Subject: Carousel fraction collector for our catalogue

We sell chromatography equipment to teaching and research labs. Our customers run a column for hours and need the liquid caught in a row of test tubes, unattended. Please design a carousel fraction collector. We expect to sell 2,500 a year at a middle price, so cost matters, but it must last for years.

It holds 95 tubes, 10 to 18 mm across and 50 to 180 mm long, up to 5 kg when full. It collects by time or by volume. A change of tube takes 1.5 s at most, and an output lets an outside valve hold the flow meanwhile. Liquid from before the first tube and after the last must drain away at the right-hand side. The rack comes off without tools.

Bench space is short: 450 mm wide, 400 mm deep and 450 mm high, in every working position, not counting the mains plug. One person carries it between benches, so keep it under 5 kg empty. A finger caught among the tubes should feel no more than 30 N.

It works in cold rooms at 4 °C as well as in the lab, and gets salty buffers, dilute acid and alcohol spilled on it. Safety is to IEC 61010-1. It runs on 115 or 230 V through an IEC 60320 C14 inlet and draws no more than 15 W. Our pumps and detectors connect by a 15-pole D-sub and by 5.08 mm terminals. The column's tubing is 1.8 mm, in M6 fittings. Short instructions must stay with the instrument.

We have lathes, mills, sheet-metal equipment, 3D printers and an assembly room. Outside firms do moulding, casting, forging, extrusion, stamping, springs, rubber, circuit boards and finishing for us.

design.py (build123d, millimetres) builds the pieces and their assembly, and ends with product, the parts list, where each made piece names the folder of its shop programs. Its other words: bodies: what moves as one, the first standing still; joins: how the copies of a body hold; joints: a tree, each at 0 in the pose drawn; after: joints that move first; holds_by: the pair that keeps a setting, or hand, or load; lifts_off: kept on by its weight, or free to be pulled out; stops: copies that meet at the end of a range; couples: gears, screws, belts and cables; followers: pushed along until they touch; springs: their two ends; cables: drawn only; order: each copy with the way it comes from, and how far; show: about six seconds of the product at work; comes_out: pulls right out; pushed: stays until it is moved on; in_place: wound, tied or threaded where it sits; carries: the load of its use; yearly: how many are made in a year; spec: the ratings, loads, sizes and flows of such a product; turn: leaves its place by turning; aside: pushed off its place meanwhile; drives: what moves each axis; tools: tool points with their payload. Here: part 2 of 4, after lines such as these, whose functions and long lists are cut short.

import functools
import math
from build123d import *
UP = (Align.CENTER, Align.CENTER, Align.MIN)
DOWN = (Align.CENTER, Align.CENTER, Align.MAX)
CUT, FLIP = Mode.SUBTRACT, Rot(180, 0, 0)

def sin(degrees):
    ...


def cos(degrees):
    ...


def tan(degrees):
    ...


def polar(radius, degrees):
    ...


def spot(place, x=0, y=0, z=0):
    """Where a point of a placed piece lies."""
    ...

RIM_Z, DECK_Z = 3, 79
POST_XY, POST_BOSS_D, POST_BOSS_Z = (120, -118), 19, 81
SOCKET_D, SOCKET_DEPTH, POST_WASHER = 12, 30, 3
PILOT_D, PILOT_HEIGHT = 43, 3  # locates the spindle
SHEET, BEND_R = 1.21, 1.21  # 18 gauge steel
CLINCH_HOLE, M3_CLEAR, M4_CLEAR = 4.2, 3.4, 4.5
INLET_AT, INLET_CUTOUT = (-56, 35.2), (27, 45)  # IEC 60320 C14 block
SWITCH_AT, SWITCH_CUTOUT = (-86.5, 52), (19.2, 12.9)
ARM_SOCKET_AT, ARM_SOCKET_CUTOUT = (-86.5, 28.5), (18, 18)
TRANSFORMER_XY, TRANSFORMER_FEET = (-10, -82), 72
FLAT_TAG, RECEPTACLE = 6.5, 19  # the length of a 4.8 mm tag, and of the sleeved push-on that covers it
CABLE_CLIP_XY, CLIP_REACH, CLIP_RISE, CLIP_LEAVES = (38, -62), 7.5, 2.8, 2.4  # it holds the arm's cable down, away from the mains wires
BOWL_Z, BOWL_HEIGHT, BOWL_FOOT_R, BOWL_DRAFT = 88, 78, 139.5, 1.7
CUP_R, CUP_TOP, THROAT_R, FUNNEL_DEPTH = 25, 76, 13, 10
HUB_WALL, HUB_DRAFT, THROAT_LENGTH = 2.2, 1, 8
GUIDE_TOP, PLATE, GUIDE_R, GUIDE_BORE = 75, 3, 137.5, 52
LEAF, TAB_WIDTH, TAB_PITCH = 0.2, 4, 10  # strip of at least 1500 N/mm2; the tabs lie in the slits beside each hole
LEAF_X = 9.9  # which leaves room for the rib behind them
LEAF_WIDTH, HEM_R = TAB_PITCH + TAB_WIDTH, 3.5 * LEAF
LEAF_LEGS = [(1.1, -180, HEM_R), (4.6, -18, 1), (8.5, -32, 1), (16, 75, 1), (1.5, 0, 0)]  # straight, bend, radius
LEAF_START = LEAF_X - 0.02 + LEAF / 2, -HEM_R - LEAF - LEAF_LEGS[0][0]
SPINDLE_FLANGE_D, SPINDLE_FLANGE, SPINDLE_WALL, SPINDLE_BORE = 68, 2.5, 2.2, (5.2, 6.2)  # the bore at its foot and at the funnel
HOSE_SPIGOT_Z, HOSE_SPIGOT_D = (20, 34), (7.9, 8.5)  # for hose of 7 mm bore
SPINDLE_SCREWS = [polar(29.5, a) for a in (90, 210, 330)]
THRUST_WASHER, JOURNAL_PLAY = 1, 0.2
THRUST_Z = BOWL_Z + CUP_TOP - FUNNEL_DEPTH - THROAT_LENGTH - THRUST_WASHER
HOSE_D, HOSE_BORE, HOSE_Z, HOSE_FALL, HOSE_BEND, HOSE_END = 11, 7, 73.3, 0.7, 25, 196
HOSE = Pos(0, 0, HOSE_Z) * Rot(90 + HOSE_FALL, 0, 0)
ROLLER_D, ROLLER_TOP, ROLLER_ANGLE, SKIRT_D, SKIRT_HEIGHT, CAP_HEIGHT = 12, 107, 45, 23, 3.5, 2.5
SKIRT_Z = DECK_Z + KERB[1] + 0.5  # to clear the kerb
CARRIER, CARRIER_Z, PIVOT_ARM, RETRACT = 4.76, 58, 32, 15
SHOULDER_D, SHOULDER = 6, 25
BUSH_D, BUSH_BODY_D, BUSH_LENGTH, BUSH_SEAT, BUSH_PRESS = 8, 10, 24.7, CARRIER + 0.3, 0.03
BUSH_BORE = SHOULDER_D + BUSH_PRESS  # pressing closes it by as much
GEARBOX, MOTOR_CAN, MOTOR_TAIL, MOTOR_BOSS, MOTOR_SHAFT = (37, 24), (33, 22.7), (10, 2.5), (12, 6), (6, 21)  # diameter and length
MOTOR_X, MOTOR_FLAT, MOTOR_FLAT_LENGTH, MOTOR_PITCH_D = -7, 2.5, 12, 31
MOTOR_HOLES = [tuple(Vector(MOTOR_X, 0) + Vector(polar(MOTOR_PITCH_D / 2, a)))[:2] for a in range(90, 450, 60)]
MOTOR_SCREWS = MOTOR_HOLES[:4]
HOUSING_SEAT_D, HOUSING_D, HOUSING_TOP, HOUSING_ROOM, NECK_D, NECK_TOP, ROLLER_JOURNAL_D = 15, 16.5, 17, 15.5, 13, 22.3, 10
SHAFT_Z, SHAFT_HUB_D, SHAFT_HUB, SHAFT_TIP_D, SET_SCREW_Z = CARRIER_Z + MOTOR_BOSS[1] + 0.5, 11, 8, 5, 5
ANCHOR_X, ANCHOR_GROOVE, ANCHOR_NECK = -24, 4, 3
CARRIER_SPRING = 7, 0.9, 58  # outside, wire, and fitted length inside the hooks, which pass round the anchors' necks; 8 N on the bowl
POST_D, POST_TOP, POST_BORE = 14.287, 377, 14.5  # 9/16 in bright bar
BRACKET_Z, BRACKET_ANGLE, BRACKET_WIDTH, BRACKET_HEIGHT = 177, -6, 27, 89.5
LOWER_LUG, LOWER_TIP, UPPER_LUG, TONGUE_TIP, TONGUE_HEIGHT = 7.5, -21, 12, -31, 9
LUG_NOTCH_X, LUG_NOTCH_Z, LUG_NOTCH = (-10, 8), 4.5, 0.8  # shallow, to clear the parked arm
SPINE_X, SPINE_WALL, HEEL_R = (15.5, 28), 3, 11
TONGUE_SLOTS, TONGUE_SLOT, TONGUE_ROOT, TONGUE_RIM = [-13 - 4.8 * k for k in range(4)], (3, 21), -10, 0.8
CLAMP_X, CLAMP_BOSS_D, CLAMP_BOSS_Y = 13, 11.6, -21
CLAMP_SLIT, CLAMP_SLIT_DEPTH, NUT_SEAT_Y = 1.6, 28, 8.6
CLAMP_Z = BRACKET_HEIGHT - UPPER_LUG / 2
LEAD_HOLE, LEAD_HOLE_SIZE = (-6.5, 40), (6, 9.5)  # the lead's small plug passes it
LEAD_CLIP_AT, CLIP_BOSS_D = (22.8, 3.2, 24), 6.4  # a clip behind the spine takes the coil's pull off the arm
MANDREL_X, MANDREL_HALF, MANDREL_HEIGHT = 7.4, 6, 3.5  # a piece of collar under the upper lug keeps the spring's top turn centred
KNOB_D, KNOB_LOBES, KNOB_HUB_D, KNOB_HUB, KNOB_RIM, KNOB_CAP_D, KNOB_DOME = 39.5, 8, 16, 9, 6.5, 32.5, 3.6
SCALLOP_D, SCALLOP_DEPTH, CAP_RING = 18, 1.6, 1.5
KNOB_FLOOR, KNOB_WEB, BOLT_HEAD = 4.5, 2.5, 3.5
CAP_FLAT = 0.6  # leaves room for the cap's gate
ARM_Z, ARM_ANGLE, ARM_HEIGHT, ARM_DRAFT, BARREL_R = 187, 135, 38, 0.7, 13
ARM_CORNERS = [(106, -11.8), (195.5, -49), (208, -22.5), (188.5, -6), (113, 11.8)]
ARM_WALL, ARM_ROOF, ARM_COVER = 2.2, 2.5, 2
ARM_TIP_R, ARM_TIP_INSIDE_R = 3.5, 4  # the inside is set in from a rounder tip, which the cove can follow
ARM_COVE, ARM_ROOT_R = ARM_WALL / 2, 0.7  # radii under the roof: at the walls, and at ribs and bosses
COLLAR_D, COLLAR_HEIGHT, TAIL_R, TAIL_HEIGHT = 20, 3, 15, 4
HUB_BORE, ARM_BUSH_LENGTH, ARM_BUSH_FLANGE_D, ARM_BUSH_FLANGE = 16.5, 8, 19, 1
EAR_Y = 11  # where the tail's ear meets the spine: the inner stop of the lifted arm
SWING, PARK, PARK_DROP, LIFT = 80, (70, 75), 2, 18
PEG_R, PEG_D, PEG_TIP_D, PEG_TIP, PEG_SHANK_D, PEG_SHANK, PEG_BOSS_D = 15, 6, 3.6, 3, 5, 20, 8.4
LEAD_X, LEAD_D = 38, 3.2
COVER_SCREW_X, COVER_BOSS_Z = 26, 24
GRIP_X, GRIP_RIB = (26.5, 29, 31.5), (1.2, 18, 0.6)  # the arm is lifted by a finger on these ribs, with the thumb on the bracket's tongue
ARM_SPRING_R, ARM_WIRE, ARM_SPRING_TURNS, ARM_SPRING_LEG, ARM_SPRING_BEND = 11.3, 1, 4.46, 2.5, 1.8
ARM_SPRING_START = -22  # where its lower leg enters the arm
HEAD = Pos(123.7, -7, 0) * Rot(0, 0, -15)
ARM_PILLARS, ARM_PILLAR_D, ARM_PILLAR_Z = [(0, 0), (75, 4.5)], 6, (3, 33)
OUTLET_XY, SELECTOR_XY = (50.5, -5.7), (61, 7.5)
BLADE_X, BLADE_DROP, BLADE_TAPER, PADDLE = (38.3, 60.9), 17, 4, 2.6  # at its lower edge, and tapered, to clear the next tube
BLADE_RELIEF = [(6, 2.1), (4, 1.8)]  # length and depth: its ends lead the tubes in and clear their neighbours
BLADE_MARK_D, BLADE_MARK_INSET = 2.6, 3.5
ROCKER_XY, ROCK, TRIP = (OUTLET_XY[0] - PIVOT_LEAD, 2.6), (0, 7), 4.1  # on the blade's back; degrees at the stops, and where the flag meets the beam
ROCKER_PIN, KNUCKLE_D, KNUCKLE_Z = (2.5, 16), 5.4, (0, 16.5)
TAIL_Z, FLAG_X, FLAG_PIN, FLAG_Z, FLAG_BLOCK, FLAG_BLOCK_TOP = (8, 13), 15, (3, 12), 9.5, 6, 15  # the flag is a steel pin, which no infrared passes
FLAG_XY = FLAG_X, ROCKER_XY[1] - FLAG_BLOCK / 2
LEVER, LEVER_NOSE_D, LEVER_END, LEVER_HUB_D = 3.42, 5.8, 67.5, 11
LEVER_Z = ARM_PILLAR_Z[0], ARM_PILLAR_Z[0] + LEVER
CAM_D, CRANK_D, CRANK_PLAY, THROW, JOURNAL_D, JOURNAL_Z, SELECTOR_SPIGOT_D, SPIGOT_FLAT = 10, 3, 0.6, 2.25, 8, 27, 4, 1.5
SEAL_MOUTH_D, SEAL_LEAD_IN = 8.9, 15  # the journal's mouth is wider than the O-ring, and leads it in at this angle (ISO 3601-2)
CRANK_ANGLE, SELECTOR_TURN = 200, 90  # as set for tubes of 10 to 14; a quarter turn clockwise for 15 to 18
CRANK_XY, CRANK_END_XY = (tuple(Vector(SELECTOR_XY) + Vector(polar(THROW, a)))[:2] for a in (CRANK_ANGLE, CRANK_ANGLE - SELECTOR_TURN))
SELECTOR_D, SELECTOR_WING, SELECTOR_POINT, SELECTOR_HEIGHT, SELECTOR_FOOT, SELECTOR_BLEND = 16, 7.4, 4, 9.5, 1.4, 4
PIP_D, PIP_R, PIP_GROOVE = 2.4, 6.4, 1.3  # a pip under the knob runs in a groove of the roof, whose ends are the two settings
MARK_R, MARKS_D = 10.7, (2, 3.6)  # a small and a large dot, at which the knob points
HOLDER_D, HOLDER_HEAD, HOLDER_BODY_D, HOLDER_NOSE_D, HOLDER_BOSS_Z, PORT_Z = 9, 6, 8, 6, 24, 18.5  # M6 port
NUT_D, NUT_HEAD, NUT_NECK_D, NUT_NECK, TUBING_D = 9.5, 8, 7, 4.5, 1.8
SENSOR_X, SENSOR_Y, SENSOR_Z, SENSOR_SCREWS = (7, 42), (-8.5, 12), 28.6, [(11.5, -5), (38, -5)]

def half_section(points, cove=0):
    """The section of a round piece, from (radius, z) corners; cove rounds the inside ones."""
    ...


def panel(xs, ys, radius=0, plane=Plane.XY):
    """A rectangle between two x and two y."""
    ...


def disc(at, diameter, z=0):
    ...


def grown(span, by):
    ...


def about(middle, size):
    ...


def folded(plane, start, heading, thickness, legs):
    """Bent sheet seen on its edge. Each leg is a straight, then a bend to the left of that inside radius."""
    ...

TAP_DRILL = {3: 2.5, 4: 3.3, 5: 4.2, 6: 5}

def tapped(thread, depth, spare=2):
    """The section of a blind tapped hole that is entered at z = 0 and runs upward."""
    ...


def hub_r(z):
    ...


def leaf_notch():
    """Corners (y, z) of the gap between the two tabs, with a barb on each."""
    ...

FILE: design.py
def make_tube_spring():
    """A leaf under each hole, free until a tube bends it. Its two hemmed tabs are barbed into the guide's slits; z = 0 is the guide's top."""
    with BuildPart() as spring:
        extrude(folded(Plane.XZ.offset(-LEAF_WIDTH / 2), LEAF_START, 90, LEAF, LEAF_LEGS), LEAF_WIDTH, dir=(0, -1, 0))
        with BuildSketch(Plane.YZ.offset(LEAF_X + HEM_R)):
            Polygon(*leaf_notch(), align=None)
        extrude(amount=2, mode=CUT)
        with Locations((LEAF_X + HEM_R - 1, 0, -PLATE)):
            Box(2, TAB_PITCH - TAB_WIDTH, 2 * PLATE, align=UP, mode=CUT)
    return spring.part


def spindle_section():
    """From the deck up: flange, lower journal, ledge for the thrust washer, upper journal, and the funnel, which ends in the hose's spigot."""
    ledge, gap = THRUST_Z - DECK_Z, BOWL_Z - DECK_Z
    journal = lambda z: hub_r(z - gap) - HUB_WALL - JOURNAL_PLAY
    collar, socket = gap + 9, THROAT_R + 2.35 + JOURNAL_PLAY
    (tip, stop), (thin, thick), (outlet, inlet) = HOSE_SPIGOT_Z, (d / 2 for d in HOSE_SPIGOT_D), (d / 2 for d in SPINDLE_BORE)
    return [(SPINDLE_FLANGE_D / 2, 0), (SPINDLE_FLANGE_D / 2 - 0.1, SPINDLE_FLANGE), (journal(SPINDLE_FLANGE), SPINDLE_FLANGE), (journal(collar), collar),
            (22.3, collar + 4), (21.2, ledge - 1), (20.2, ledge), (socket + 2.3, ledge), (socket + 2.1, ledge + 7), (socket + 0.7, ledge + 7), (socket + 0.1, ledge + 6.4),
            (socket, ledge), (THROAT_R + 0.4, ledge), (THROAT_R + 0.2, ledge - 4), (inlet, ledge - 12), (outlet, tip), (thin - 0.35, tip), (thin, tip + 1.5), (thick, stop),
            (inlet + 2, stop), (inlet + 2.3, ledge - 12.8), (THROAT_R + 2.3, ledge - 5), (THROAT_R + 2.4, ledge - SPINDLE_WALL),
            (21.2 - SPINDLE_WALL, ledge - SPINDLE_WALL), (22.3 - SPINDLE_WALL, collar + 3), (journal(collar) - SPINDLE_WALL - 0.2, collar - 1),
            (PILOT_D / 2 + 0.15, 0.6), (PILOT_D / 2 + 0.75, 0)]


def make_spindle():
    with BuildPart() as spindle:
        revolve(half_section(spindle_section(), 0.6))
        for at in SPINDLE_SCREWS:
            extrude(disc(at, M3_CLEAR), SPINDLE_FLANGE, mode=CUT)
    return spindle.part


THRUST_RADII = THROAT_R + 0.2, THROAT_R + 1.9


def make_thrust_washer():
    with BuildPart() as washer:
        Cylinder(THRUST_RADII[1], THRUST_WASHER, align=UP)
        Hole(THRUST_RADII[0])
    return washer.part


def tube(outside, bore, length):
    with BuildPart() as piece:
        Cylinder(outside / 2, length, align=UP)
        Hole(bore / 2)
    return piece.part


# ---------------------------------------------------------------- roller drive

CARRIER_HOLES = [((0, 0), HOUSING_SEAT_D), ((0, -PIVOT_ARM), BUSH_D), ((ANCHOR_X, 0), 3)] + [(at, M3_CLEAR) for at in MOTOR_SCREWS]


def carrier_outline():
    corners = [(14, 8), (-4, 25), (ANCHOR_X - 6, 10), (ANCHOR_X - 6, -8), (-8, -PIVOT_ARM - 8), (8, -PIVOT_ARM - 8), (14, -8)]
    with BuildSketch() as outline:
        Polygon(*corners, align=None)
        fillet(outline.vertices(), 7)
    return outline.sketch


def make_carrier():
    with BuildPart() as carrier:
        extrude(carrier_outline(), CARRIER)
        for at, diameter in CARRIER_HOLES:
            with Locations(at):
                Hole(diameter / 2)
    return carrier.part


BUSH_END = BUSH_SEAT - BUSH_LENGTH
BUSH_OUTSIDE = [(BUSH_BODY_D / 2, BUSH_END), (BUSH_BODY_D / 2, 0), ((BUSH_D + BUSH_PRESS) / 2, 0), ((BUSH_D + BUSH_PRESS) / 2, CARRIER), (BUSH_D / 2 - 0.3, BUSH_SEAT)]


def make_bush():
    """The carrier stands on its shoulder, and the bush on the head of the pivot screw."""
    with BuildPart() as bush:
        revolve(half_section(BUSH_OUTSIDE + [(BUSH_BORE / 2, BUSH_SEAT), (BUSH_BORE / 2, BUSH_END)]))
    return bush.part


HOUSING_PILOT_D, HOUSING_PILOT, HOUSING_ROOM_D, HOUSING_MOUTH = MOTOR_BOSS[0] + BUSH_PRESS, MOTOR_BOSS[1] + 1, MOTOR_BOSS[0] - 0.2, 0.3
HOUSING_END = 0.5  # it stops short of the motor's face in the thinnest plate
HOUSING_OUTSIDE = [(HOUSING_SEAT_D / 2 - 0.3, HOUSING_END), ((HOUSING_SEAT_D + BUSH_PRESS) / 2, HOUSING_END + 0.3), ((HOUSING_SEAT_D + BUSH_PRESS) / 2, CARRIER), (HOUSING_D / 2, CARRIER),
                   (HOUSING_D / 2, HOUSING_TOP), (NECK_D / 2, HOUSING_TOP), (NECK_D / 2, NECK_TOP)]


def make_roller_bush():
    journal, room, pilot = ROLLER_JOURNAL_D / 2, HOUSING_ROOM_D / 2, HOUSING_PILOT_D / 2
    with BuildPart() as bush:
        revolve(half_section(HOUSING_OUTSIDE + [(journal, NECK_TOP), (journal, HOUSING_ROOM + (room - journal) / tan(59)), (room, HOUSING_ROOM), (room, HOUSING_PILOT), (pilot, HOUSING_PILOT),
                                                (pilot, HOUSING_END + HOUSING_MOUTH), (pilot + HOUSING_MOUTH, HOUSING_END)]))
    return bush.part


CAP_D, CAP_TOP_D, TIP_BORE = 9.4, 7.8, SHAFT_TIP_D + 0.2  # the cap stays 1 mm clear of the bowl
SHAFT_SHOULDER, SHAFT_LENGTH, SHAFT_SOCKET, SHAFT_TAP_DEPTH = SKIRT_Z - SHAFT_Z, ROLLER_TOP - CAP_HEIGHT - SHAFT_Z, 15.5, 9.5
SHAFT_OUTSIDE = [(SHAFT_HUB_D / 2, 0), (SHAFT_HUB_D / 2, SHAFT_HUB), (ROLLER_JOURNAL_D / 2 - 0.025, SHAFT_HUB), (ROLLER_JOURNAL_D / 2 - 0.025, SHAFT_SHOULDER - 0.4), (ROLLER_JOURNAL_D / 2 - 0.425, SHAFT_SHOULDER),
                 (SHAFT_TIP_D / 2 + 0.04, SHAFT_SHOULDER), (SHAFT_TIP_D / 2 + 0.04, SHAFT_LENGTH - 0.3), (SHAFT_TIP_D / 2 - 0.26, SHAFT_LENGTH)]
SOCKET_MOUTH = 0.3


def make_roller_shaft():
    bore = MOTOR_SHAFT[0] / 2
    with BuildPart() as shaft:
        revolve(half_section(SHAFT_OUTSIDE + [(0, SHAFT_LENGTH), (0, SHAFT_SOCKET + bore / tan(59)), (bore, SHAFT_SOCKET), (bore, SOCKET_MOUTH), (bore + SOCKET_MOUTH, 0)]))
        revolve(Pos(0, 0, SHAFT_LENGTH) * FLIP * tapped(3, SHAFT_TAP_DEPTH), mode=CUT)
        with Locations(Plane.YZ * Pos(0, SET_SCREW_Z)):
            Cylinder(1.5, SHAFT_HUB_D, align=UP, mode=CUT)
    return shaft.part


SKIRT_OUTSIDE = [(SKIRT_D / 2, 0), (SKIRT_D / 2, 1.2), (ROLLER_D / 2, SKIRT_HEIGHT)]
SLEEVE_LENGTH, SLEEVE_BORE = ROLLER_TOP - CAP_HEIGHT - SKIRT_Z - SKIRT_HEIGHT, 4.7
CAP_OUTSIDE = [(CAP_D / 2, 0), (CAP_D / 2, 1.5), (CAP_TOP_D / 2, CAP_HEIGHT)]
COUNTERSINK_D = 6.8  # for ISO 10642 M3


def make_roller_skirt():
    with BuildPart() as skirt:
        revolve(half_section(SKIRT_OUTSIDE + [(TIP_BORE / 2, SKIRT_HEIGHT), (TIP_BORE / 2, 0)]))
    return skirt.part


def make_drive_sleeve():
    return tube(ROLLER_D, SLEEVE_BORE, SLEEVE_LENGTH)


def make_roller_cap():
    """Its one screw centres it, and frees cap, sleeve and skirt; the drive then passes the deck's slot."""
    with BuildPart() as cap:
        revolve(half_section([(0, 0), *CAP_OUTSIDE, (0, CAP_HEIGHT)]))
        with Locations((0, 0, CAP_HEIGHT)):
            CounterSinkHole(1.6, COUNTERSINK_D / 2, counter_sink_angle=90)
    return cap.part


def make_carrier_spring():
    outside, wire, length = CARRIER_SPRING
    return tube(outside, outside - 2 * wire, length)


# ---------------------------------------------------------------- post, bracket and knob

POST_LENGTH, SPIGOT, POST_THREAD_DEPTH = POST_TOP - POST_BOSS_Z, SOCKET_DEPTH - 1, 18
POST_OUTSIDE = [(SOCKET_D / 2 - 0.52, -SPIGOT), (SOCKET_D / 2 - 0.02, 0.5 - SPIGOT), (SOCKET_D / 2 - 0.02, 0), (POST_D / 2, 0), (POST_D / 2, POST_LENGTH - 0.6), (POST_D / 2 - 0.6, POST_LENGTH)]


def make_post():
    with BuildPart() as post:
        revolve(half_section([(0, -SPIGOT), *POST_OUTSIDE, (0, POST_LENGTH)]))
        revolve(Pos(0, 0, -SPIGOT) * tapped(6, POST_THREAD_DEPTH), mode=CUT)
    return post.part


LUG_UNDERSIDE = BRACKET_HEIGHT - UPPER_LUG
LEDGE_Z = ARM_Z + TAIL_HEIGHT + LIFT - BRACKET_Z
PEG_ANGLE = ARM_ANGLE - BRACKET_ANGLE
SPRING_LEG_ANGLE = ARM_SPRING_START - 360 * ARM_SPRING_TURNS - 2 * math.degrees(math.atan(ARM_SPRING_BEND / ARM_SPRING_R))
SPRING_LEG_R = math.hypot(ARM_SPRING_R, ARM_SPRING_BEND)


def bracket_cores():
    """What the mould's three side cores take out of the bracket: from above, from below and from behind."""
    half, top, ring = BRACKET_WIDTH / 2, BRACKET_HEIGHT, POST_BORE / 2 + 2.4
    with BuildPart() as above:
        for x in TONGUE_SLOTS:
            extrude(panel(about(x, TONGUE_SLOT[0]), about(0, TONGUE_SLOT[1]), 0.5, Plane.XY.offset(top + 0.5)), -UPPER_LUG - 1, taper=1)
        with BuildSketch(Plane.XZ):  # the slats lie lower than the tongue's sides
            slope, tip = (UPPER_LUG - TONGUE_HEIGHT) / (TONGUE_ROOT - TONGUE_TIP), TONGUE_SLOTS[-1] - TONGUE_SLOT[0] / 2 + 0.6
            root = TONGUE_SLOTS[0] + TONGUE_SLOT[0] / 2 - 0.6
            Polygon((tip, top + 0.5), *[(x, top - TONGUE_RIM - (TONGUE_ROOT - x) * slope) for x in (tip, root)], (root, top + 0.5), align=None)
        extrude(amount=TONGUE_SLOT[1] / 2, both=True)
        with BuildSketch(Plane.XY.offset(top + 0.5)) as pockets:
            for side in (-1, 1):
                add(panel((-9.8, 8), (side * 7.2, side * (half - 2))))
                add(panel((-9.8, 0), (side * 4.8, side * (half - 2))))
            Circle(ring, mode=CUT)
        extrude(amount=-UPPER_LUG + 2.5, taper=0.7)
        extrude(disc((0, 0), POST_BORE - 0.2, top + 0.5), -UPPER_LUG - 1, taper=0.6)
        extrude(disc(polar(SPRING_LEG_R, PEG_ANGLE + SPRING_LEG_ANGLE), ARM_WIRE + 0.6, LUG_UNDERSIDE - 0.5), 5, taper=-1)
    with BuildPart() as below:
        with BuildSketch(Plane.XY.offset(-0.5)):
            add(panel((LOWER_TIP + 2.5, SPINE_X[0] - 0.3), about(0, BRACKET_WIDTH - 4.4), 2))
            Circle(ring - 0.2, mode=CUT)
        extrude(amount=LOWER_LUG - 2.5, taper=1)
        extrude(disc((0, 0), POST_BORE - 0.2, -0.5), LOWER_LUG + 1, taper=0.6)
        with BuildSketch(Plane.XY.offset(LOWER_LUG + 0.5)):  # keyhole: the arm's peg runs in it and drops into its wide end to park
            play = 0.3
            with BuildLine():
                run = CenterArc((0, 0), PEG_R, PEG_ANGLE + math.degrees(play / PEG_R), PARK[0])
                park = CenterArc((0, 0), PEG_R, PEG_ANGLE + PARK[0], PARK[1] - PARK[0])
            SlotArc(run, PEG_TIP_D + 2 * play)
            SlotArc(park, PEG_D + play)
        extrude(amount=-LOWER_LUG - 1, taper=-0.55)
    with BuildPart() as behind:
        web = Plane.YZ.offset(SPINE_X[0] + SPINE_WALL)
        extrude(panel(about(0, BRACKET_WIDTH - 2 * SPINE_WALL - 0.4), (-2, top + 2), plane=web), 12, taper=-1)
        seat = Plane.YZ.offset(LEAD_CLIP_AT[0]) * Pos(*LEAD_CLIP_AT[1:])
        extrude(seat * disc((0, 0), CLIP_BOSS_D), web.origin.X - LEAD_CLIP_AT[0], taper=-1, mode=CUT)
        extrude(seat * disc((0, 0), 2.4), SPINE_X[0] - 0.5 - LEAD_CLIP_AT[0], taper=0.55)
        extrude(panel(about(0, CLAMP_SLIT + 0.3), (top - CLAMP_SLIT_DEPTH, top + 2), plane=web), POST_BORE / 2 - 0.5 - web.origin.X, taper=0.7)
        extrude(panel(*map(about, LEAD_HOLE, LEAD_HOLE_SIZE), 1.5, web), -SPINE_WALL - 0.5, taper=1)
    return above.part, below.part, behind.part


@functools.cache
def bracket_moulding():
    top, (face, back), half = BRACKET_HEIGHT, SPINE_X, BRACKET_WIDTH / 2
    with BuildPart() as bracket:
        with BuildSketch(Plane.XZ) as side:
            Polygon((LOWER_TIP + 7, 0), (back, 0), (back, top), (TONGUE_ROOT, top), (TONGUE_TIP, LUG_UNDERSIDE + TONGUE_HEIGHT), (TONGUE_TIP, LUG_UNDERSIDE), (face, LUG_UNDERSIDE),
                    (face, LEDGE_Z + 2.5), (face - 2.5, LEDGE_Z + 2.5), (face - 2.5, LEDGE_Z), (face, LEDGE_Z), (face, LOWER_LUG), (LOWER_TIP, LOWER_LUG), (LOWER_TIP, 3), align=None)
            for corner, radius in (((back, 0), HEEL_R), ((LOWER_TIP + 7, 0), HEEL_R), ((back, top), 5), ((TONGUE_TIP, LUG_UNDERSIDE), 1.5), ((TONGUE_TIP, LUG_UNDERSIDE + TONGUE_HEIGHT), 1.5), ((face, LOWER_LUG), 2), ((face, LUG_UNDERSIDE), 1.5)):
                fillet(side.vertices().sort_by_distance(corner)[0], radius)
        extrude(amount=half, both=True, taper=0.55)
        for sign in (-1, 1):
            extrude(panel(LUG_NOTCH_X, (LUG_NOTCH_Z, LOWER_LUG + 1), plane=Plane.XZ.offset(sign * half)), -sign * LUG_NOTCH, taper=2, mode=CUT)
        with BuildSketch(Plane.XY.offset(LUG_UNDERSIDE + 1)):
            Circle(COLLAR_D / 2)
            Polygon((MANDREL_X, 0), (MANDREL_X + 0.1, -MANDREL_HALF), (face, -MANDREL_HALF), (face, MANDREL_HALF), (MANDREL_X + 0.1, MANDREL_HALF), align=None, mode=Mode.INTERSECT)
        extrude(amount=-MANDREL_HEIGHT - 1)
        bolt = Plane.XZ * Pos(CLAMP_X, CLAMP_Z)
        extrude(bolt * disc((0, 0), CLAMP_BOSS_D, half - 1), -CLAMP_BOSS_Y - half + 1, taper=1)
        for sign in (-1, 1):
            extrude(bolt * disc((0, 0), 5.3), sign * -CLAMP_BOSS_Y, taper=-0.55, mode=CUT)
        with BuildSketch(Plane.XZ.offset(-NUT_SEAT_Y)):  # pocket for an M5 nut
            with Locations((CLAMP_X, CLAMP_Z)):
                RegularPolygon(3.96, 6, major_radius=False)
        extrude(amount=NUT_SEAT_Y - half, taper=-0.6, mode=CUT)
        for core in bracket_cores():
            add(core, mode=CUT)
    return bracket.part


def make_bracket():
    with BuildPart() as bracket:
        add(bracket_moulding())
        extrude(disc((0, 0), POST_BORE, -1), BRACKET_HEIGHT + 2, mode=CUT)
    return bracket.part


def make_lock_knob():
    front = KNOB_HUB + KNOB_RIM
    with BuildPart() as knob:
        with BuildSketch(Plane.XY.offset(KNOB_HUB)):
            Circle(KNOB_D / 2)
            with PolarLocations(KNOB_D / 2 - SCALLOP_DEPTH + SCALLOP_D / 2, KNOB_LOBES, 180 / KNOB_LOBES):
                Circle(SCALLOP_D / 2, mode=CUT)
        extrude(amount=KNOB_RIM, taper=2)
        extrude(disc((0, 0), KNOB_HUB_D, KNOB_HUB), -KNOB_HUB, taper=1)
        extrude(disc((0, 0), KNOB_CAP_D, KNOB_HUB + KNOB_WEB), KNOB_RIM - KNOB_WEB, taper=-1, mode=CUT)
        fillet(knob.edges().filter_by(GeomType.CIRCLE).filter_by_position(Axis.Z, KNOB_HUB - 0.1, KNOB_HUB + 0.1).filter_by(lambda edge: edge.is_closed), 1)
        with BuildSketch(Plane.XY.offset(KNOB_FLOOR)):  # takes the head of an M5 bolt
            RegularPolygon(3.97, 6, major_radius=False)
        extrude(amount=front, taper=-0.6, mode=CUT)
        extrude(disc((0, 0), 5.2), KNOB_FLOOR, taper=-1, mode=CUT)
    return knob.part


def make_knob_cap():
    skirt, radius = KNOB_RIM - KNOB_WEB, KNOB_CAP_D / 2
    with BuildPart() as cap:
        with BuildSketch(Plane.XZ):
            with BuildLine():
                crown = TangentArc((0, skirt + KNOB_DOME), (radius - CAP_RING - 0.2, skirt + 0.9), tangent=(1, 0))
                inside = TangentArc((0, skirt + KNOB_DOME - 2), (radius - 2.1, skirt - 1.2), tangent=(1, 0))
                Polyline(crown @ 1, (radius - CAP_RING, skirt + 0.3), (radius - 0.4, skirt + 0.3), (radius - 0.16, skirt - 0.8), (radius - 0.06, 0), (radius - 2, 0), inside @ 1)
                Line(inside @ 0, crown @ 0)
            make_face()
        revolve()
        extrude(panel((radius - CAP_FLAT, radius + 1), about(0, radius)), skirt + 1, taper=-1, mode=CUT)
        head = KNOB_FLOOR + BOLT_HEAD - KNOB_HUB - KNOB_WEB  # a peg keeps the bolt's head in its pocket
        extrude(disc((0, 0), 2.6, head), skirt + KNOB_DOME - 1 - head, taper=-1)
    return cap.part


ARM_SPRING_HEIGHT = BRACKET_Z + LUG_UNDERSIDE - ARM_Z - ARM_HEIGHT
ARM_SPRING_PITCH = (ARM_SPRING_HEIGHT - ARM_WIRE) / ARM_SPRING_TURNS


def make_arm_spring():
    """A left-hand coil that winds the arm inward, with 37 N mm at the inner stop and 65 at the outer tubes, and is squeezed when the arm is lifted; each end is bent into a peg."""
    with BuildPart() as spring:
        with BuildLine() as wire:
            turns = Helix(ARM_SPRING_PITCH, ARM_SPRING_HEIGHT - ARM_WIRE, ARM_SPRING_R, (0, 0, ARM_WIRE / 2), lefthand=True)
            for end, sign in ((0, -1), (1, 1)):
                ahead = (turns % end) * sign
                level = Vector(ahead.X, ahead.Y).normalized()
                slope = math.degrees(math.asin(abs(ahead.Z)))
                corner = turns @ end + level * ARM_SPRING_BEND * (1 - sin(slope)) + Vector(0, 0, sign * ARM_SPRING_BEND * cos(slope))
                TangentArc(turns @ end, corner, tangent=ahead)
                Line(corner, corner + Vector(0, 0, sign * ARM_SPRING_LEG))
        path = wire.wire()
        with BuildSketch(Plane(path @ 0, z_dir=path % 0)):
            Circle(ARM_WIRE / 2)
        sweep(path=path)
    return spring.part


# ---------------------------------------------------------------- arm

def arm_outline(inset=0.0, z=0.0):
    with BuildSketch(Plane.XY.offset(z)) as outline:
        with BuildLine():
            ThreePointArc((0, BARREL_R), (-BARREL_R, 0), (0, -BARREL_R))
            Polyline((0, -BARREL_R), (20, -BARREL_R), *ARM_CORNERS, (20, BARREL_R), (0, BARREL_R))
        make_face()
        tip = ARM_TIP_INSIDE_R if inset else ARM_TIP_R
        for corner, radius in zip(ARM_CORNERS, (30, tip, tip, 8, 50)):
            fillet(outline.vertices().sort_by_distance(corner)[0], radius)
        if inset:
            offset(amount=-inset)
    return outline.sketch


def in_head(*xy):
    return spot(HEAD, *xy)[:2]


COVER_END_X = ARM_BUSH_FLANGE_D / 2 + 0.6


def under_roof(sketch, end):
    """A rib or boss that hangs from a patch of the arm's roof down to that height, with a radius at its root."""
    roof, room = ARM_HEIGHT - ARM_ROOF, sketch.bounding_box()
    with BuildPart() as boss:
        patch = extrude(panel(grown((room.min.X, room.max.X), 3), grown((room.min.Y, room.max.Y), 3), plane=Plane.XY.offset(roof)), ARM_ROOF)
        stem = extrude(Pos(0, 0, end) * sketch, roof + 1 - end, taper=-0.55)
        fillet(new_edges(patch, stem, combined=boss.part), ARM_ROOT_R)
    return boss.part

@functools.cache
def arm_moulding():
    roof = ARM_HEIGHT - ARM_ROOF
    with BuildPart() as room:
        extrude(arm_outline(ARM_WALL), roof, taper=ARM_DRAFT)
        fillet(room.edges().group_by(Axis.Z)[-1], ARM_COVE)

        def hang(sketch, end):
            add(under_roof(sketch, end), mode=CUT)

        for angle in range(0, 360, 72):  # five ribs hold the bushes
            hang(Rot(0, 0, angle) * panel((HUB_BORE / 2 - 0.15, BARREL_R), about(0, 1.6)), ARM_BUSH_FLANGE)
        hang(disc((PEG_R, 0), PEG_BOSS_D), 0)  # a web ties the peg's boss to both walls
        hang(panel(about(PEG_R, 1.2), about(0, 2 * BARREL_R)), ARM_COVER + 0.1)
        hang(disc((COVER_SCREW_X, 0), 5.6), COVER_BOSS_Z)
        hang(disc(in_head(*ARM_PILLARS[0]), ARM_PILLAR_D + 3.4), LEVER_Z[1] + 0.4)
        hang(disc(in_head(*ARM_PILLARS[1]), ARM_PILLAR_D + 1), ARM_PILLAR_Z[1])
        hang(disc(in_head(*SELECTOR_XY), JOURNAL_D + 3.6), JOURNAL_Z)
        hang(disc(in_head(*OUTLET_XY), HOLDER_D + 3.4), HOLDER_BOSS_Z)
        for at in SENSOR_SCREWS:
            hang(disc(in_head(*at), 4.4), SENSOR_Z)
    with BuildPart() as arm:
        extrude(arm_outline(), ARM_HEIGHT, taper=ARM_DRAFT)
        fillet(arm.edges().group_by(Axis.Z)[-1], 0.8)
        extrude(disc((0, 0), COLLAR_D, ARM_HEIGHT), COLLAR_HEIGHT, taper=3)
        with BuildSketch():  # the tail meets the bracket's ledge when the arm is lifted
            Circle(TAIL_R)
            add(panel((-6, 2 * TAIL_R), about(0, 3 * TAIL_R)), mode=CUT)
            with Locations(Rot(0, 0, -PEG_ANGLE)):
                Polygon((0, 0), (TAIL_R - 0.5, 0), (SPINE_X[0] + 0.05, EAR_Y), (SPINE_X[0] - 2.5, EAR_Y + 2), (5, EAR_Y), align=None)
        extrude(amount=TAIL_HEIGHT, taper=1)
        add(room.part, mode=CUT)
        extrude(disc((0, 0), HUB_BORE - 0.2), ARM_HEIGHT + COLLAR_HEIGHT, taper=0.55, mode=CUT)
        leg = polar(SPRING_LEG_R, ARM_SPRING_START)
        extrude(disc(leg, ARM_WIRE + 0.6, ARM_HEIGHT + COLLAR_HEIGHT), -COLLAR_HEIGHT - ARM_ROOF, mode=CUT)
        extrude(disc((PEG_R, 0), PEG_SHANK_D - 0.1), roof, taper=0.55, mode=CUT)
        extrude(disc((COVER_SCREW_X, 0), 2.4, COVER_BOSS_Z), roof - COVER_BOSS_Z, taper=0.55, mode=CUT)
        for at in SENSOR_SCREWS:
            extrude(disc(in_head(*at), 1.75, SENSOR_Z), roof - SENSOR_Z, mode=CUT)
        extrude(disc(in_head(*ARM_PILLARS[0]), ARM_PILLAR_D + 0.1, ARM_PILLAR_Z[1]), LEVER_Z[1] - ARM_PILLAR_Z[1], taper=-0.55, mode=CUT)
        with Locations(*[(*in_head(*at), ARM_HEIGHT) for at in ARM_PILLARS]):
            CounterSinkHole(1.6, 3.4, ARM_HEIGHT - ARM_PILLAR_Z[1] + 0.1, 90)
        extrude(disc(in_head(*SELECTOR_XY), JOURNAL_D - 0.3, JOURNAL_Z), ARM_HEIGHT - JOURNAL_Z, taper=0.7, mode=CUT)
        extrude(disc(in_head(*SELECTOR_XY), SEAL_MOUTH_D, JOURNAL_Z), (SEAL_MOUTH_D - JOURNAL_D) / tan(SEAL_LEAD_IN), taper=SEAL_LEAD_IN, mode=CUT)
        with BuildSketch(Plane(HEAD * Pos(*SELECTOR_XY, ARM_HEIGHT))):
            with BuildLine():
                short = math.degrees(0.1 / PIP_R)
                swing = CenterArc((0, 0), PIP_R, -short, 2 * short - SELECTOR_TURN)
            SlotArc(swing, PIP_D + 0.24)
        extrude(amount=-PIP_GROOVE, mode=CUT)
        for turn, diameter in zip((0, SELECTOR_TURN), MARKS_D):
            extrude(HEAD * Pos(*SELECTOR_XY) * disc(polar(MARK_R, -90 - turn), diameter, ARM_HEIGHT), -0.3, mode=CUT)
        extrude(disc(in_head(*OUTLET_XY), HOLDER_D, ARM_HEIGHT), -HOLDER_HEAD, mode=CUT)
        extrude(disc(in_head(*OUTLET_XY), HOLDER_BODY_D + 0.2, HOLDER_BOSS_Z), ARM_HEIGHT - HOLDER_BOSS_Z, taper=-0.55, mode=CUT)
    return arm.part


def make_arm_shell():
    with BuildPart() as arm:
        add(arm_moulding())
        extrude(disc((0, 0), HUB_BORE), ARM_HEIGHT + COLLAR_HEIGHT, mode=CUT)
        extrude(disc((PEG_R, 0), PEG_SHANK_D), PEG_SHANK + 1, mode=CUT)
        extrude(disc(in_head(*SELECTOR_XY), JOURNAL_D, JOURNAL_Z), ARM_HEIGHT - JOURNAL_Z, mode=CUT)
    return arm.part


ARM_BUSH_OUTSIDE = [(ARM_BUSH_FLANGE_D / 2, 0), (ARM_BUSH_FLANGE_D / 2, ARM_BUSH_FLANGE), (HUB_BORE / 2 + 0.04, ARM_BUSH_FLANGE), (HUB_BORE / 2 + 0.04, ARM_BUSH_LENGTH - 0.4),
                    (HUB_BORE / 2 - 0.36, ARM_BUSH_LENGTH)]


def make_arm_bush():
    """One at each end of the hub. Lifted at its grip, the arm slides up to a friction of 0.7, and it sinks by its weight; lifted by its head it cocks."""
    with BuildPart() as bush:
        revolve(half_section(ARM_BUSH_OUTSIDE + [(POST_BORE / 2, ARM_BUSH_LENGTH), (POST_BORE / 2, 0)]))
    return bush.part


PEG_DROP = ARM_Z - BRACKET_Z - LOWER_LUG
PEG_FOOT = [(PEG_TIP_D / 2 - 0.4, -PEG_DROP - PEG_TIP), (PEG_TIP_D / 2, 0.4 - PEG_DROP - PEG_TIP), (PEG_TIP_D / 2, -PEG_DROP), (PEG_D / 2 - 0.3, -PEG_DROP), (PEG_D / 2, 0.3 - PEG_DROP),
            (PEG_D / 2, PARK_DROP - PEG_DROP), (PEG_D / 2 + 1, PARK_DROP - PEG_DROP)]
PEG_STEM = [(PEG_D / 2 + 1, 0), (PEG_SHANK_D / 2 + 0.04, 0), (PEG_SHANK_D / 2 + 0.04, PEG_SHANK - 0.5), (PEG_SHANK_D / 2 - 0.46, PEG_SHANK)]
GROMMET_HOLE = 9.5  # the lead's small plug passes it, and the grommet is split


def make_arm_peg():
    """Its tip runs in the bracket's keyhole, its first shoulder carries the arm, and its collar carries it when parked; the stem is knurled."""
    with BuildPart() as peg:
        revolve(half_section([(0, -PEG_DROP - PEG_TIP), *PEG_FOOT, *PEG_STEM, (0, PEG_SHANK)]))
    return peg.part


def make_arm_cover():
    with BuildPart() as cover:
        with BuildSketch():
            add(arm_outline(ARM_WALL + 0.2))
            add(panel((-2 * BARREL_R, COVER_END_X), about(0, 4 * BARREL_R)), mode=CUT)
            SlotCenterPoint((0, 0), (PEG_R, 0), PEG_BOSS_D + 0.6, mode=CUT)
        extrude(amount=ARM_COVER, taper=1)
        for x in GRIP_X:
            extrude(panel(about(x, GRIP_RIB[0]), about(0, GRIP_RIB[1]), 0.5), -GRIP_RIB[2], taper=10)
        for at in ARM_PILLARS:
            extrude(disc(in_head(*at), ARM_PILLAR_D + (3.4 if at == ARM_PILLARS[0] else 0.6), ARM_COVER), ARM_PILLAR_Z[0] - ARM_COVER, taper=3)
        extrude(HEAD * panel((LEVER_END - 2.2, LEVER_END - 0.6), (2, 12), plane=Plane.XY.offset(ARM_COVER)), LEVER_Z[0] - ARM_COVER, taper=3)  # the lever's end slides on this rib
        extrude(disc((COVER_SCREW_X, 0), 10, ARM_COVER), COVER_BOSS_Z - ARM_COVER, taper=1)
        extrude(disc((COVER_SCREW_X, 0), 6.8, -1), COVER_BOSS_Z - 1, taper=1, mode=CUT)
        extrude(disc((COVER_SCREW_X, 0), 3.1, COVER_BOSS_Z), -2, mode=CUT)
        extrude(disc((LEAD_X, 0), GROMMET_HOLE), ARM_COVER, mode=CUT)
        with Locations(*[Pos(*in_head(*at)) * Rot(180, 0, 0) for at in ARM_PILLARS]):
            CounterSinkHole(1.6, 3.4, ARM_PILLAR_Z[0], 90)
        extrude(disc(in_head(*OUTLET_XY), HOLDER_NOSE_D + 0.3), ARM_COVER, mode=CUT)
        with BuildSketch(Plane(HEAD)):  # room for the blade to rock at both settings
            root, tip = grown(BLADE_X, 2.2)
            Polygon((root, -1.5), (ROCKER_XY[0] + 4, -1.5), (tip, -3.8), (tip, 8.4), (root, 8.4), align=None)
        extrude(amount=ARM_COVER, mode=CUT)
    return cover.part


PADDLE_BACK = Plane.XZ.offset(-ROCKER_XY[1])


def make_paddle():
    """A plate that hangs on the lever's nose by a window, with a knuckle above and below it, and a tail that carries the flag."""
    (x, back), (low, high) = ROCKER_XY, LEVER_Z
    root, tip = grown(BLADE_X, BLADE_DROP * tan(BLADE_TAPER))
    with BuildPart() as paddle:
        with BuildSketch(PADDLE_BACK) as side:
            Polygon((BLADE_X[0], -BLADE_DROP), (BLADE_X[1], -BLADE_DROP), (tip, 0), (tip, high - 0.2), (x + 5.8, high - 0.2), (x + 5.8, KNUCKLE_Z[1]), (root + 4, KNUCKLE_Z[1]),
                    (root, TAIL_Z[1]), (FLAG_X, TAIL_Z[1]), (FLAG_X, TAIL_Z[0]), (root, TAIL_Z[0]), (root, 0), align=None)
            fillet(side.vertices().group_by(Axis.Y)[0], 2)
        extrude(amount=PADDLE)
        for end, out, (length, depth) in zip(BLADE_X, (-1, 1), BLADE_RELIEF):
            with BuildSketch(Plane.XY.offset(-BLADE_DROP)), Locations((end, back - PADDLE)):
                Polygon((-out * length, 0), (out * length, 0), (out * length, 2 * depth), align=None)
            extrude(amount=BLADE_DROP / cos(BLADE_TAPER), dir=(out * sin(BLADE_TAPER), 0, cos(BLADE_TAPER)), mode=CUT)
        extrude(disc(ROCKER_XY, KNUCKLE_D, KNUCKLE_Z[0]), KNUCKLE_Z[1] - KNUCKLE_Z[0])
        extrude(panel(about(FLAG_X, FLAG_BLOCK), (TAIL_Z[0], FLAG_BLOCK_TOP), plane=PADDLE_BACK), FLAG_BLOCK, taper=0.55)
        extrude(disc(FLAG_XY, FLAG_PIN[0] - 0.08, FLAG_Z), FLAG_BLOCK_TOP - FLAG_Z, mode=CUT)
        with BuildSketch(PADDLE_BACK), Locations(*[(at, BLADE_MARK_INSET - BLADE_DROP) for at in grown(BLADE_X, -BLADE_MARK_INSET)]):
            Circle(BLADE_MARK_D / 2)
        extrude(amount=0.2, mode=CUT)
        extrude(panel(about(x, LEVER_NOSE_D + 1.4), (low - 0.5, high), plane=PADDLE_BACK), KNUCKLE_D, both=True, mode=CUT)
        extrude(disc(ROCKER_XY, ROCKER_PIN[0] + 0.2, KNUCKLE_Z[0]), KNUCKLE_Z[1] - KNUCKLE_Z[0], mode=CUT)
    return paddle.part


def lever_outline():
    """From the pillar along the paddle's back, which meets it at either end of its rock, round the nose, and back over the crank's slot."""
    (x, y), nose = ROCKER_XY, LEVER_NOSE_D / 2
    stop = lambda along, angle: (along, y + (x - along) * tan(angle))
    with BuildSketch() as outline:
        Polygon((0, -LEVER_HUB_D / 2), stop(x - 16, ROCK[1]), stop(x - 9, ROCK[1]), (x - 7, y + 2), (x - nose, y + 2), (x - nose, y), (x + nose, y), (x + nose, y + 1), (x + 4.5, y + 1),
                stop(x + 6, ROCK[0]), stop(LEVER_END, ROCK[0]), (LEVER_END, 8.5), (LEVER_END - 5, 11.5), (x - 18, 11.5), (0, LEVER_HUB_D / 2), align=None)
        Circle(LEVER_HUB_D / 2)
        add(disc(ROCKER_XY, LEVER_NOSE_D))
        with Locations(((CRANK_XY[0] + CRANK_END_XY[0]) / 2, CRANK_XY[1] + CRANK_PLAY / 2 - 0.1)):  # the tubes push the slot's front wall onto the pin; its play lies behind
            SlotCenterToCenter(THROW, CRANK_D + CRANK_PLAY, mode=CUT)
    return outline.sketch


LEVER_HOLES = [(ARM_PILLARS[0], ARM_PILLAR_D + 0.1), (ROCKER_XY, ROCKER_PIN[0] - 0.02)]


def make_sensor_lever():
    with BuildPart() as lever:
        extrude(lever_outline(), LEVER)
        for at, diameter in LEVER_HOLES:
            extrude(disc(at, diameter), LEVER, mode=CUT)
    return lever.part


SEAL_Z, SEAL_GROOVE, SEAL_ROOT_D = 32.5, 2, 5.6
SELECTOR_Z, SELECTOR_SOCKET = ARM_HEIGHT + 0.2, 7
CRANK_Z = LEVER_Z[0] + 0.3, LEVER_Z[1] + 0.58
SELECTOR_OUTSIDE = [(CAM_D / 2, CRANK_Z[1]), (CAM_D / 2, JOURNAL_Z - 0.1), (JOURNAL_D / 2 - 0.05, JOURNAL_Z - 0.1), (JOURNAL_D / 2 - 0.05, SELECTOR_Z - 0.4), (JOURNAL_D / 2 - 0.45, SELECTOR_Z),
                    (SELECTOR_SPIGOT_D / 2 + 0.04, SELECTOR_Z), (SELECTOR_SPIGOT_D / 2 + 0.04, SELECTOR_Z + SELECTOR_SOCKET - 1), (SELECTOR_SPIGOT_D / 2 - 0.46, SELECTOR_Z + SELECTOR_SOCKET - 0.5)]


SPIGOT_FLAT_Z = SELECTOR_Z + 2.5


def make_selector_shaft():
    """Its crank pin shifts the lever, and with it the paddle, 2.4 mm from the outlet; a flat clocks the knob."""
    with BuildPart() as shaft:
        revolve(half_section([(0, CRANK_Z[1]), *SELECTOR_OUTSIDE, (0, SELECTOR_OUTSIDE[-1][1])]))
        revolve(panel((SEAL_ROOT_D / 2, JOURNAL_D), about(SEAL_Z, SEAL_GROOVE), plane=Plane.XZ), mode=CUT)
        extrude(disc(polar(THROW, CRANK_ANGLE), CRANK_D, CRANK_Z[0]), CRANK_Z[1] - CRANK_Z[0])
        extrude(panel((SPIGOT_FLAT, JOURNAL_D), about(0, JOURNAL_D), plane=Plane.XY.offset(SPIGOT_FLAT_Z)), SELECTOR_SOCKET, mode=CUT)
    return shaft.part


def make_selector_knob():
    """Its foot blends into a wing, whose narrow end is the pointer."""
    radius, (heel, point) = SELECTOR_D / 2, (SELECTOR_WING / 2, SELECTOR_POINT / 2)
    with BuildPart() as knob:
        with BuildSketch(Plane.XZ):
            with BuildLine():
                blend = RadiusArc((radius - 0.1, SELECTOR_FOOT), (heel - 1, SELECTOR_FOOT + SELECTOR_BLEND), 2 * SELECTOR_BLEND)
                Polyline(blend @ 1, (0, SELECTOR_FOOT + SELECTOR_BLEND), (0, 0), (radius, 0), blend @ 0)
            make_face()
        revolve()
        with BuildSketch():
            with BuildLine():
                end = radius - 0.3
                lean = math.degrees(math.asin((heel - point) / (2 * end - heel - point)))
                wide, narrow = CenterArc((0, end - heel), heel, -lean, 180 + 2 * lean), CenterArc((0, point - end), point, 180 + lean, 180 - 2 * lean)
                Line(wide @ 1, narrow @ 0)
                Line(narrow @ 1, wide @ 0)
            make_face()
        extrude(amount=SELECTOR_HEIGHT, taper=2)
        fillet(knob.edges().group_by(Axis.Z)[-1], 0.6)
        extrude(disc((PIP_R, 0), PIP_D), ARM_HEIGHT - PIP_GROOVE + 0.2 - SELECTOR_Z)
        extrude(disc((0, 0), SELECTOR_SPIGOT_D), SELECTOR_SOCKET, mode=CUT)
        extrude(panel((SPIGOT_FLAT, SELECTOR_SPIGOT_D / 2), about(0, 3), plane=Plane.XY.offset(SELECTOR_SOCKET)), SPIGOT_FLAT_Z + 0.3 - SELECTOR_Z - SELECTOR_SOCKET)
        for y, diameter in ((4.8, 2.8), (-4.2, 2)):  # cored out
            extrude(disc((0, y), diameter), SELECTOR_SOCKET - 1, taper=1, mode=CUT)
    return knob.part


HOLDER_STEP_Z, HOLDER_SEAT_Z = PORT_Z - 2, ARM_HEIGHT - HOLDER_HEAD
HOLDER_OUTSIDE = [(HOLDER_NOSE_D / 2 - 0.5, 0), (HOLDER_NOSE_D / 2, 0.5), (HOLDER_NOSE_D / 2, HOLDER_STEP_Z), (HOLDER_BODY_D / 2 - 0.4, HOLDER_STEP_Z), (HOLDER_BODY_D / 2, HOLDER_STEP_Z + 0.4),
                  (HOLDER_BODY_D / 2, HOLDER_SEAT_Z), (HOLDER_D / 2 - 0.16, HOLDER_SEAT_Z), (HOLDER_D / 2 + 0.04, HOLDER_SEAT_Z + 0.4), (HOLDER_D / 2 + 0.04, ARM_HEIGHT)]
PORT_THREAD, HOLDER_BORE, TUBING_BORE = 16, 2.5, 2.2


def make_tubing_holder():
    """Its knurled head is pressed into the arm's roof."""
    thread_end = ARM_HEIGHT - PORT_THREAD
    port = [(3, ARM_HEIGHT), (3, thread_end), (TAP_DRILL[6] / 2, thread_end), (TAP_DRILL[6] / 2, PORT_Z), (HOLDER_BORE / 2, PORT_Z), (HOLDER_BORE / 2, 0)]
    with BuildPart() as holder:
        revolve(half_section(HOLDER_OUTSIDE + port))
    return holder.part


NUT_TIP_Z, NUT_THREAD_Z, NUT_NECK_Z = PORT_Z + 1.16, ARM_HEIGHT - 14, ARM_HEIGHT + 0.6
NUT_TOP = ARM_HEIGHT + NUT_NECK + NUT_HEAD
NUT_OUTSIDE = [(2.3, NUT_TIP_Z), (2.3, NUT_THREAD_Z - 0.7), (3, NUT_THREAD_Z), (3, NUT_NECK_Z), (NUT_NECK_D / 2, NUT_NECK_Z), (NUT_NECK_D / 2, NUT_TOP - NUT_HEAD),
               (NUT_D / 2, NUT_TOP - NUT_HEAD), (NUT_D / 2, NUT_TOP - 0.7), (NUT_D / 2 - 0.7, NUT_TOP)]
NUT_RELIEF, NUT_WAIST, NUT_WAIST_D = 2.5, 1.1, 5.8


def make_tubing_nut():
    """An M6 fitting; its nose squeezes an O-ring onto the tubing."""
    with BuildPart() as nut:
        revolve(half_section(NUT_OUTSIDE + [(TUBING_BORE / 2, NUT_TOP), (TUBING_BORE / 2, NUT_TIP_Z)]))
        revolve(panel((2.3, 4), (NUT_NECK_Z - NUT_RELIEF, NUT_NECK_Z), plane=Plane.XZ), mode=CUT)
        revolve(panel((NUT_WAIST_D / 2, 4), (NUT_TOP - NUT_HEAD - NUT_WAIST, NUT_TOP - NUT_HEAD), plane=Plane.XZ), mode=CUT)
    return nut.part


# ---------------------------------------------------------------- bought parts

def screw(diameter, length, head, recess, depth, sides=0):
    """A screw with that head (radius, z corners) and a cross recess, or a socket of so many sides."""
    top = head[-1][1]
    with BuildPart() as part:
        revolve(half_section([(0, -length), (0.38 * diameter, -length), (diameter / 2, 0.12 * diameter - length), *head, (0, top)]))
        with BuildSketch(Plane.XY.offset(top)):
            if sides:
                RegularPolygon(recess / 2, sides, major_radius=False)
            else:
                Rectangle(recess, recess / 4)
                Rectangle(recess / 4, recess)
        extrude(amount=-depth, mode=CUT)
    return part.part


def pan_screw(length, d=3):
    return screw(d, length, [(d / 2, 0), (0.93 * d, 0), (0.93 * d, 0.36 * d), (0.8 * d, 0.62 * d), (0.53 * d, 0.8 * d)], d, 0.45 * d)


def tapping_screw(d, length):
    with BuildPart() as part:
        add(screw(d, length, [(d / 2, 0), (0.95 * d, 0), (0.95 * d, 0.48 * d), (0.62 * d, 0.83 * d)], d, 0.45 * d))
        revolve(half_section([(0.1 * d, -length), (d, -length), (d, 0.8 * d - length), (d / 2, 0.8 * d - length)]), mode=CUT)
    return part.part


def button_screw(length):
    return screw(4, length, [(2, 0), (3.8, 0), (3.8, 0.4), (3.1, 1.5), (2, 2.2)], 2.5, 1.4, 6)


def make_arm_screw():
    return screw(3, 10, [(1.5, -1.86), (3.36, 0)], 2, 1.2, 6)


def make_post_screw():
    return screw(6, 16, [(3, 0), (5, 0), (5, 5.4), (4.5, 6)], 5, 3.3, 6)


def make_set_screw():
    return screw(3, 3, [(1.5, 0)], 1.5, 1.2, 6)


def make_pivot_screw():
    """ISO 7379 shoulder screw; z = 0 lies under its head."""
    return screw(5, SHOULDER + 9.5, [(2.5, -SHOULDER), (SHOULDER_D / 2 - 0.02, -SHOULDER), (SHOULDER_D / 2 - 0.02, 0), (5, 0), (5, 4.5)], 3, 2.5, 6)


def hexagon(flats, height, bore=0, stud=(0, 0)):
    """A nut, bolt head or pillar on z = 0, with a stud (diameter, length) below it."""
    with BuildPart() as part:
        with BuildSketch():
            RegularPolygon(flats / 2, 6, major_radius=False)
        extrude(amount=height)
        if stud[0]:
            Cylinder(stud[0] / 2, stud[1], align=DOWN)
        if bore:
            extrude(disc((0, 0), bore, height), -min(height, 10), mode=CUT)
    return part.part


def round_part(*points):
    with BuildPart() as part:
        revolve(half_section(points))
    return part.part


def dowel(diameter, length):
    radius, edge = diameter / 2, diameter / 10
    return round_part((0, 0), (radius - edge, 0), (radius, edge), (radius, length - edge), (radius - edge, length), (0, length))


def o_ring(bore, cord):
    with BuildPart() as ring:
        Torus((bore + cord) / 2, cord / 2)
    return ring.part


def make_spring_anchor():
    with BuildPart() as anchor:
        add(hexagon(5, 2.5, stud=(3, 4.5)))
        revolve(half_section([(0, 0), (ANCHOR_NECK / 2, 0), (ANCHOR_NECK / 2, ANCHOR_GROOVE + 1), (2.5, ANCHOR_GROOVE + 1), (2.5, ANCHOR_GROOVE + 2), (0, ANCHOR_GROOVE + 2)]))
    return anchor.part


MOTOR_END = -GEARBOX[1] - MOTOR_CAN[1]
MOTOR_TAGS = [(MOTOR_X - 4, side * 12.5, MOTOR_END - 0.5) for side in (-1, 1)]


def make_gearmotor():
    """Its face is z = 0 and its shaft the axis; gearbox and motor hang below, with the tags bent flat."""
    with BuildPart() as motor:
        for (diameter, length), top in ((GEARBOX, 0), (MOTOR_CAN, -GEARBOX[1]), (MOTOR_TAIL, MOTOR_END)):
            extrude(disc((MOTOR_X, 0), diameter, top), -length)
        extrude(disc((0, 0), MOTOR_BOSS[0] - 0.04), MOTOR_BOSS[1])
        extrude(disc((0, 0), MOTOR_SHAFT[0] + 0.04, -8), MOTOR_SHAFT[1], mode=CUT)
        for at in MOTOR_HOLES:
            extrude(disc(at, 3), -5, mode=CUT)
        with Locations(*MOTOR_TAGS):
            Box(5, 2.8, 1, align=(Align.MIN, Align.CENTER, Align.CENTER))
    return motor.part


def make_gearmotor_shaft():
    diameter, length = MOTOR_SHAFT
    with BuildPart() as shaft:
        extrude(disc((0, 0), diameter - 0.02, -8), length + 8)
        extrude(panel((MOTOR_FLAT, diameter), about(0, diameter), plane=Plane.XY.offset(length)), -MOTOR_FLAT_LENGTH, mode=CUT)
    return shaft.part


def make_drain_hose():
    """It hangs from the spindle's spigot, and bends into the trough."""
    with BuildPart() as hose:
        with BuildLine() as path:
            FilletPolyline((0, 0, DECK_Z + HOSE_SPIGOT_Z[1]), HOSE.position, spot(HOSE, z=HOSE_END), radius=HOSE_BEND)
        with BuildSketch(Plane.XY.offset(DECK_Z + HOSE_SPIGOT_Z[1])):
            Circle(HOSE_D / 2)
            Circle(HOSE_BORE / 2, mode=CUT)
        sweep(path=path.line)
    return hose.part


def make_hose_clip():
    with BuildPart() as clip:
        with BuildSketch():
            Circle(HOSE_D / 2 + 0.6)
            with PolarLocations(HOSE_D / 2 + 2, 2, -35, 140):
                Rectangle(4, 0.7)
            Circle(HOSE_D / 2 - 0.1, mode=CUT)
        extrude(amount=7)
    return clip.part


def make_cable_clip():
    """A P-clip; z = 0 is its seat, the screw's axis is z, and the cable runs along x."""
    with BuildPart() as clip:
        with BuildSketch(Plane.YZ), Locations((-CLIP_REACH, CLIP_RISE)):
            Circle(CLIP_RISE)
            add(panel((0, CLIP_REACH + 4), (-CLIP_RISE, CLIP_LEAVES - CLIP_RISE)))
            Circle(LEAD_D / 2, mode=CUT)
        extrude(amount=4, both=True)
        Hole(1.6)
    return clip.part


def make_cable_tie():
    """Drawn shut round a bundle that runs along z."""
    with BuildPart() as tie:
        Cylinder(TIED_D / 2 + 1, 2.5)
        with Locations((TIED_D / 2 + 2.2, 0)):
            Box(3.6, 4.4, 4.2)
        Hole(TIED_D / 2)
    return tie.part


def make_receptacle():
    """A 4.8 push-on in its nylon sleeve, which grips the wire's insulation too; z = 0 is the tag's root, and x its width."""
    with BuildPart() as receptacle:
        extrude(panel(about(0, 7.4), about(0, 3.8), 1), 10)
        extrude(disc((0, 0), 4.6, 10), RECEPTACLE - 10)
        extrude(panel(about(0, 4.9), about(0, 0.76)), FLAT_TAG + 0.5, mode=CUT)
        extrude(disc((0, 0), 2.6, FLAT_TAG), RECEPTACLE, mode=CUT)
    return receptacle.part


def make_socket_boot():
    """It is stretched over the back of the arm socket, and hugs the cable; z = 0 is the socket's back."""
    side = ARM_SOCKET_CUTOUT[0] - 1.4
    with BuildPart() as boot:
        extrude(panel(about(0, side + 3.2), about(0, side + 3.2), 1.6, Plane.XY.offset(-6)), 13.2)
        extrude(disc((0, 0), LEAD_D + 5, 7.2), 9, taper=8)
        extrude(panel(about(0, side), about(0, side), plane=Plane.XY.offset(-6)), 12, mode=CUT)
        Hole(LEAD_D / 2)
    return boot.part


PRIMARY_TAGS, SECONDARY_TAGS = [(23, y, 36) for y in (-12, 0, 12)], [(-23, y, 36) for y in (-10, 10)]
INLET_TAGS = [(-8, 14), (8, 4), (8, 14), (0, -12)]  # live, the selector's neutrals for 115 and 230 V, earth
SWITCH_TAGS, INLET_DEPTH, SWITCH_DEPTH, ARM_SOCKET_DEPTH = (-3.5, 3.5), 24, 11, 14


def make_transformer():
    """An EI 60 core in a clamp with two feet; tags for 0, 115 and 230 V toward +x, secondary tags toward -x."""
    with BuildPart() as transformer:
        Box(24, TRANSFORMER_FEET + 10, 1, align=UP)
        Box(24, 61, 51, align=UP)
        extrude(panel(about(0, 39), (10.5, 40.5), 5, Plane.YZ), 23, both=True)
        with Locations(*PRIMARY_TAGS, *SECONDARY_TAGS):
            Box(2 * FLAT_TAG, 4.8, 0.8)
        with GridLocations(0, TRANSFORMER_FEET, 1, 2):
            Hole(2.4)
    return transformer.part


def panel_unit(cutout, depth, bezel, height):
    """A snap-in body behind a bezel, with the panel's outer face at z = 0."""
    with BuildPart() as unit:
        Box(cutout[0] - 0.2, cutout[1] - 0.2, depth, align=DOWN)
        extrude(panel(about(0, bezel[0]), about(0, bezel[1]), 1.5), height)
        for side in (-1, 1):
            with BuildSketch(Plane.XZ):
                Polygon(*[(side * (cutout[0] / 2 + x), z - SHEET) for x, z in ((-0.5, -0.05), (0.4, -0.05), (-0.5, -5))], align=None)
            extrude(amount=3, both=True)
    return unit.part


def make_mains_inlet():
    with BuildPart() as inlet:
        add(panel_unit(INLET_CUTOUT, INLET_DEPTH, (30, 48.4), 4))
        with BuildSketch(Plane.XY.offset(4)):  # IEC 60320 C14 mouth
            Polygon((-12.2, -20.5), (12.2, -20.5), (12.2, -9), (7.5, -4.2), (-7.5, -4.2), (-12.2, -9), align=None)
        extrude(amount=-17, mode=CUT)
        with Locations((-7, -14.3, -13), (7, -14.3, -13), (0, -10.3, -13)):
            Box(2, 4, 14, align=UP)
        extrude(panel((-12.8, 12.8), (-1.5, 21.5), 1, Plane.XY.offset(4)), -0.8, mode=CUT)  # fuse drawer with its voltage window
        extrude(panel((-12.2, 12.2), (-0.9, 20.9), 1, Plane.XY.offset(3)), 1.6)
        extrude(panel((-5, 5), (13, 17), 0.5, Plane.XY.offset(4.6)), -0.8, mode=CUT)
        with Locations(*[(*at, -INLET_DEPTH) for at in INLET_TAGS]):
            Box(4.8, 0.8, FLAT_TAG, align=DOWN)
    return inlet.part


def make_mains_switch():
    with BuildPart() as switch:
        add(panel_unit(SWITCH_CUTOUT, SWITCH_DEPTH, (21, 15), 2))
        with BuildSketch(Plane.XZ):
            Polygon((-8.3, 2), (8.3, 2), (8.3, 5.1), (0, 3.4), (-8.3, 3), align=None)
        extrude(amount=5, both=True)
        with Locations(*[(x, 0, -SWITCH_DEPTH) for x in SWITCH_TAGS]):
            Box(0.8, 4.8, FLAT_TAG, align=DOWN)
    return switch.part


def make_arm_socket():
    with BuildPart() as socket:
        add(panel_unit(ARM_SOCKET_CUTOUT, ARM_SOCKET_DEPTH, (22, 21), 2))
        extrude(disc((0, 0), 12, 2), -11, mode=CUT)
        with Locations((0, 6, 2)):
            Box(2, 2, 11, align=DOWN, mode=CUT)
        with Locations((0, 0, -ARM_SOCKET_DEPTH)), GridLocations(3, 0, 3, 1):
            Box(0.6, 2, 4, align=DOWN)
    return socket.part


def make_arm_plug():
    with BuildPart() as plug:
        revolve(half_section([(0, -8.5), (6.01, -8.5), (6.01, 2), (7.5, 2), (7.5, 11), (4, 16), (0, 16)]))
        with Locations((0, 6, 2)):
            Box(1.8, 1.8, 10, align=DOWN)
    return plug.part
